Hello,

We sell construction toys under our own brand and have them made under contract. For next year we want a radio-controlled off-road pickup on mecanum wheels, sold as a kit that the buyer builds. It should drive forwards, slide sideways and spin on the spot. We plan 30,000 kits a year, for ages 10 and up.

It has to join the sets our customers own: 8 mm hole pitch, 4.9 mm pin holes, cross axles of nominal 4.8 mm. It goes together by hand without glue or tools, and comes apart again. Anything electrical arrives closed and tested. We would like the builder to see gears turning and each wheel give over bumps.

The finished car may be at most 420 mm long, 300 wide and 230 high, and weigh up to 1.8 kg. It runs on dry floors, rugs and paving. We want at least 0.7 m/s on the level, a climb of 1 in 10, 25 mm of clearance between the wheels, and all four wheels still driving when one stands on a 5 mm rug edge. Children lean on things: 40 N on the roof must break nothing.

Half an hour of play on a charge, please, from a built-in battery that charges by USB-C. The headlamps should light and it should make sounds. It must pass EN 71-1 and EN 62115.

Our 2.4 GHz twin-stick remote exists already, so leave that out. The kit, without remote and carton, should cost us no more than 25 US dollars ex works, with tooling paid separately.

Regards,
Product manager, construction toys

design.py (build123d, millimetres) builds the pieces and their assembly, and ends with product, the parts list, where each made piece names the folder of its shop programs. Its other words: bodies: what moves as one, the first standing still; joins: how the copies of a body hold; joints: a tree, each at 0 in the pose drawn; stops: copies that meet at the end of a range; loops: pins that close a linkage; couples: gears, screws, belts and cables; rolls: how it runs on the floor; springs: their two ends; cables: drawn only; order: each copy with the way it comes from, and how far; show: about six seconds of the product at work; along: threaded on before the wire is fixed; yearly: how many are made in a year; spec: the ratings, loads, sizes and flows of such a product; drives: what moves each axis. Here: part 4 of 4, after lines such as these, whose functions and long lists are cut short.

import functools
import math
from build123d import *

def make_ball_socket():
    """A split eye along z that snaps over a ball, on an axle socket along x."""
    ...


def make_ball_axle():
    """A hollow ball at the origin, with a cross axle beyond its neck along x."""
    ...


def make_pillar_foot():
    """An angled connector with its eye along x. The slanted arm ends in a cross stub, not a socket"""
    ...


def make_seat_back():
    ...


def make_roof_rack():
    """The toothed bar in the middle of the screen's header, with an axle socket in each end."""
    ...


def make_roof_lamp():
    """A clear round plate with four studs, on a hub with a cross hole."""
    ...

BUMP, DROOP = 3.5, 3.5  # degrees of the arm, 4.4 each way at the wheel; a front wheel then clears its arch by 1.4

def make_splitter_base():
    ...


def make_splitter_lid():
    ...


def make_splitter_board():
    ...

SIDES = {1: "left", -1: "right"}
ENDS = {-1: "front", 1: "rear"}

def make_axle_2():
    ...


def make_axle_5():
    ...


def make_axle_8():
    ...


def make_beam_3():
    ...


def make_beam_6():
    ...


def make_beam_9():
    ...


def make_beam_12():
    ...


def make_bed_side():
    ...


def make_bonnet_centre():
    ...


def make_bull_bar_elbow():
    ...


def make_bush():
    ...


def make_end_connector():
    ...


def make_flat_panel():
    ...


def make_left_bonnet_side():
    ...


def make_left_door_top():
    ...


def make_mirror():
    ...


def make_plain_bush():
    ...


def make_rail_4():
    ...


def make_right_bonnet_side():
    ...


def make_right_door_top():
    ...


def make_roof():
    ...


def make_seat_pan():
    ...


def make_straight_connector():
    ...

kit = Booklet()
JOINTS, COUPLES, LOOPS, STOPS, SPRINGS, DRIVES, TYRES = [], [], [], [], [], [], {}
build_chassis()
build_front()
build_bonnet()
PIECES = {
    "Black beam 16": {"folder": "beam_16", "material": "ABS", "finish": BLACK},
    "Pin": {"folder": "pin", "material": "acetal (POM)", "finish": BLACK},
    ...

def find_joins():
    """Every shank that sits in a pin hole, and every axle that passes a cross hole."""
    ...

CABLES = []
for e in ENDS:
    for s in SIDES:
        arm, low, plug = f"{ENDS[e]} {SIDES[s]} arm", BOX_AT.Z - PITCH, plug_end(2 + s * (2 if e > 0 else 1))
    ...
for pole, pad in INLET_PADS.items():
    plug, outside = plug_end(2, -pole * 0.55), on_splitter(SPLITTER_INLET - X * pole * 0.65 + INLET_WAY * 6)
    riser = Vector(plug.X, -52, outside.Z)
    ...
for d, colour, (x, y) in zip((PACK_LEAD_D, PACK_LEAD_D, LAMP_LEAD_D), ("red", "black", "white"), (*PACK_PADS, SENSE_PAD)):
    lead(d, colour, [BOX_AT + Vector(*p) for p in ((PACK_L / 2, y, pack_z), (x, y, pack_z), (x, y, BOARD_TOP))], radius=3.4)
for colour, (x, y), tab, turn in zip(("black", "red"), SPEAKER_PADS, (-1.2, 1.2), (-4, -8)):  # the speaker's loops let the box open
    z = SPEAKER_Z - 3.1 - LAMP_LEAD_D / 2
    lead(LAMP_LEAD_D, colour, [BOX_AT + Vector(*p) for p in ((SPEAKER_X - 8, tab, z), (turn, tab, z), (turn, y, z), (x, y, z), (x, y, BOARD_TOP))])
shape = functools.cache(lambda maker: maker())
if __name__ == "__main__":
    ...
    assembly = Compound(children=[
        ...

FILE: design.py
        *[place * shape(make_bull_bar_elbow) for place in kit.places["Bull bar elbow"]],  # Bull bar elbow
        *[place * shape(make_plain_bush) for place in kit.places["Grey plain bush"]],  # Grey plain bush
        *[place * shape(make_splitter_base) for place in kit.places["Splitter base"]],  # Splitter base
        *[place * shape(make_splitter_board) for place in kit.places["Splitter board"]],  # Splitter board
        *[place * shape(make_splitter_lid) for place in kit.places["Splitter lid"]],  # Splitter lid
        *[place * shape(make_beam_9) for place in kit.places["Black beam 9"]],  # Black beam 9
        *[place * shape(make_left_bonnet_side) for place in kit.places["Left bonnet side"]],  # Left bonnet side
        *[place * shape(make_right_bonnet_side) for place in kit.places["Right bonnet side"]],  # Right bonnet side
        *[place * shape(make_bonnet_centre) for place in kit.places["Bonnet centre"]],  # Bonnet centre
        *[place * shape(make_seat_pan) for place in kit.places["Seat pan"]],  # Seat pan
        *[place * shape(make_seat_back) for place in kit.places["Seat back"]],  # Seat back
        *[place * shape(make_rail_4) for place in kit.places["Rail 4"]],  # Rail 4
        *[place * shape(make_flat_panel) for place in kit.places["Bed floor"]],  # Bed floor
        *[place * shape(make_beam_12) for place in kit.places["Black beam 12"]],  # Black beam 12
        *[place * shape(make_flat_panel) for place in kit.places["Cab wall"]],  # Cab wall
        *[place * shape(make_flat_panel) for place in kit.places["Tailgate"]],  # Tailgate
        *[place * shape(make_beam_3) for place in kit.places["Yellow beam 3"]],  # Yellow beam 3
        *[place * shape(make_end_connector) for place in kit.places["Grey end connector"]],  # Grey end connector
        *[place * shape(make_axle_8) for place in kit.places["Grey axle 8"]],  # Grey axle 8
        *[place * shape(make_bush) for place in kit.places["Grey bush"]],  # Grey bush
        *[place * shape(make_bed_side) for place in kit.places["Bed side"]],  # Bed side
        *[place * shape(make_roof) for place in kit.places["Roof"]],  # Roof
        *[place * shape(make_axle_5) for place in kit.places["Black axle 5"]],  # Black axle 5
        *[place * shape(make_roof_rack) for place in kit.places["Roof rack"]],  # Roof rack
        *[place * shape(make_axle_2) for place in kit.places["Black axle 2"]],  # Black axle 2
        *[place * shape(make_straight_connector) for place in kit.places["Straight connector"]],  # Straight connector
        *[place * shape(make_roof_lamp) for place in kit.places["Roof lamp"]],  # Roof lamp
        *[place * shape(make_beam_6) for place in kit.places["Black beam 6"]],  # Black beam 6
        *[place * shape(make_left_door_top) for place in kit.places["Left door top"]],  # Left door top
        *[place * shape(make_ball_socket) for place in kit.places["Ball socket"]],  # Ball socket
        *[place * shape(make_pillar_foot) for place in kit.places["Pillar foot"]],  # Pillar foot
        *[place * shape(make_ball_axle) for place in kit.places["Ball axle"]],  # Ball axle
        *[place * shape(make_mirror) for place in kit.places["Mirror"]],  # Mirror
        *[place * shape(make_right_door_top) for place in kit.places["Right door top"]],  # Right door top
    ])

WHEELS, ARMS = ([f"{end} {side} {link}" for end in ENDS.values() for side in SIDES.values()] for link in ("wheel", "arm"))
product = {
    "name": "Mecanum pickup kit",
    "yearly": 30000,
    "pieces": PIECES,
    "bodies": kit.bodies,
    "joins": kit.joins + find_joins(),
    "joints": JOINTS,
    "stops": STOPS,
    "loops": LOOPS,
    "couples": COUPLES,
    "springs": SPRINGS,
    "drives": DRIVES,
    "cables": CABLES,
    "order": kit.order,
    "rolls": {"along": [0, -1, 0], "wheels": [[wheel, *TYRES[wheel]] for wheel in WHEELS]},
    "show": [
        {"light": True, "seconds": 0.4},
        {"move": {"roll": 500}, "seconds": 1.6},
        {"move": dict.fromkeys(ARMS[:2], BUMP), "seconds": 0.35},
        {"move": {**dict.fromkeys(ARMS[:2], 0), **dict.fromkeys(ARMS[2:], BUMP)}, "seconds": 0.35},
        {"move": dict.fromkeys(ARMS[2:], 0), "seconds": 0.3},
        {"move": dict(zip(WHEELS, (360, -360, -360, 360))), "seconds": 1},
        {"move": dict(zip(WHEELS, (720, -720, 0, 0))), "seconds": 1},
        {"move": {"roll": 0}, "seconds": 1.4},
    ],
    "spec": {"size": [260, 380, None], "grams": 1700, "volts": 7.4},  # the mass is an estimate
}
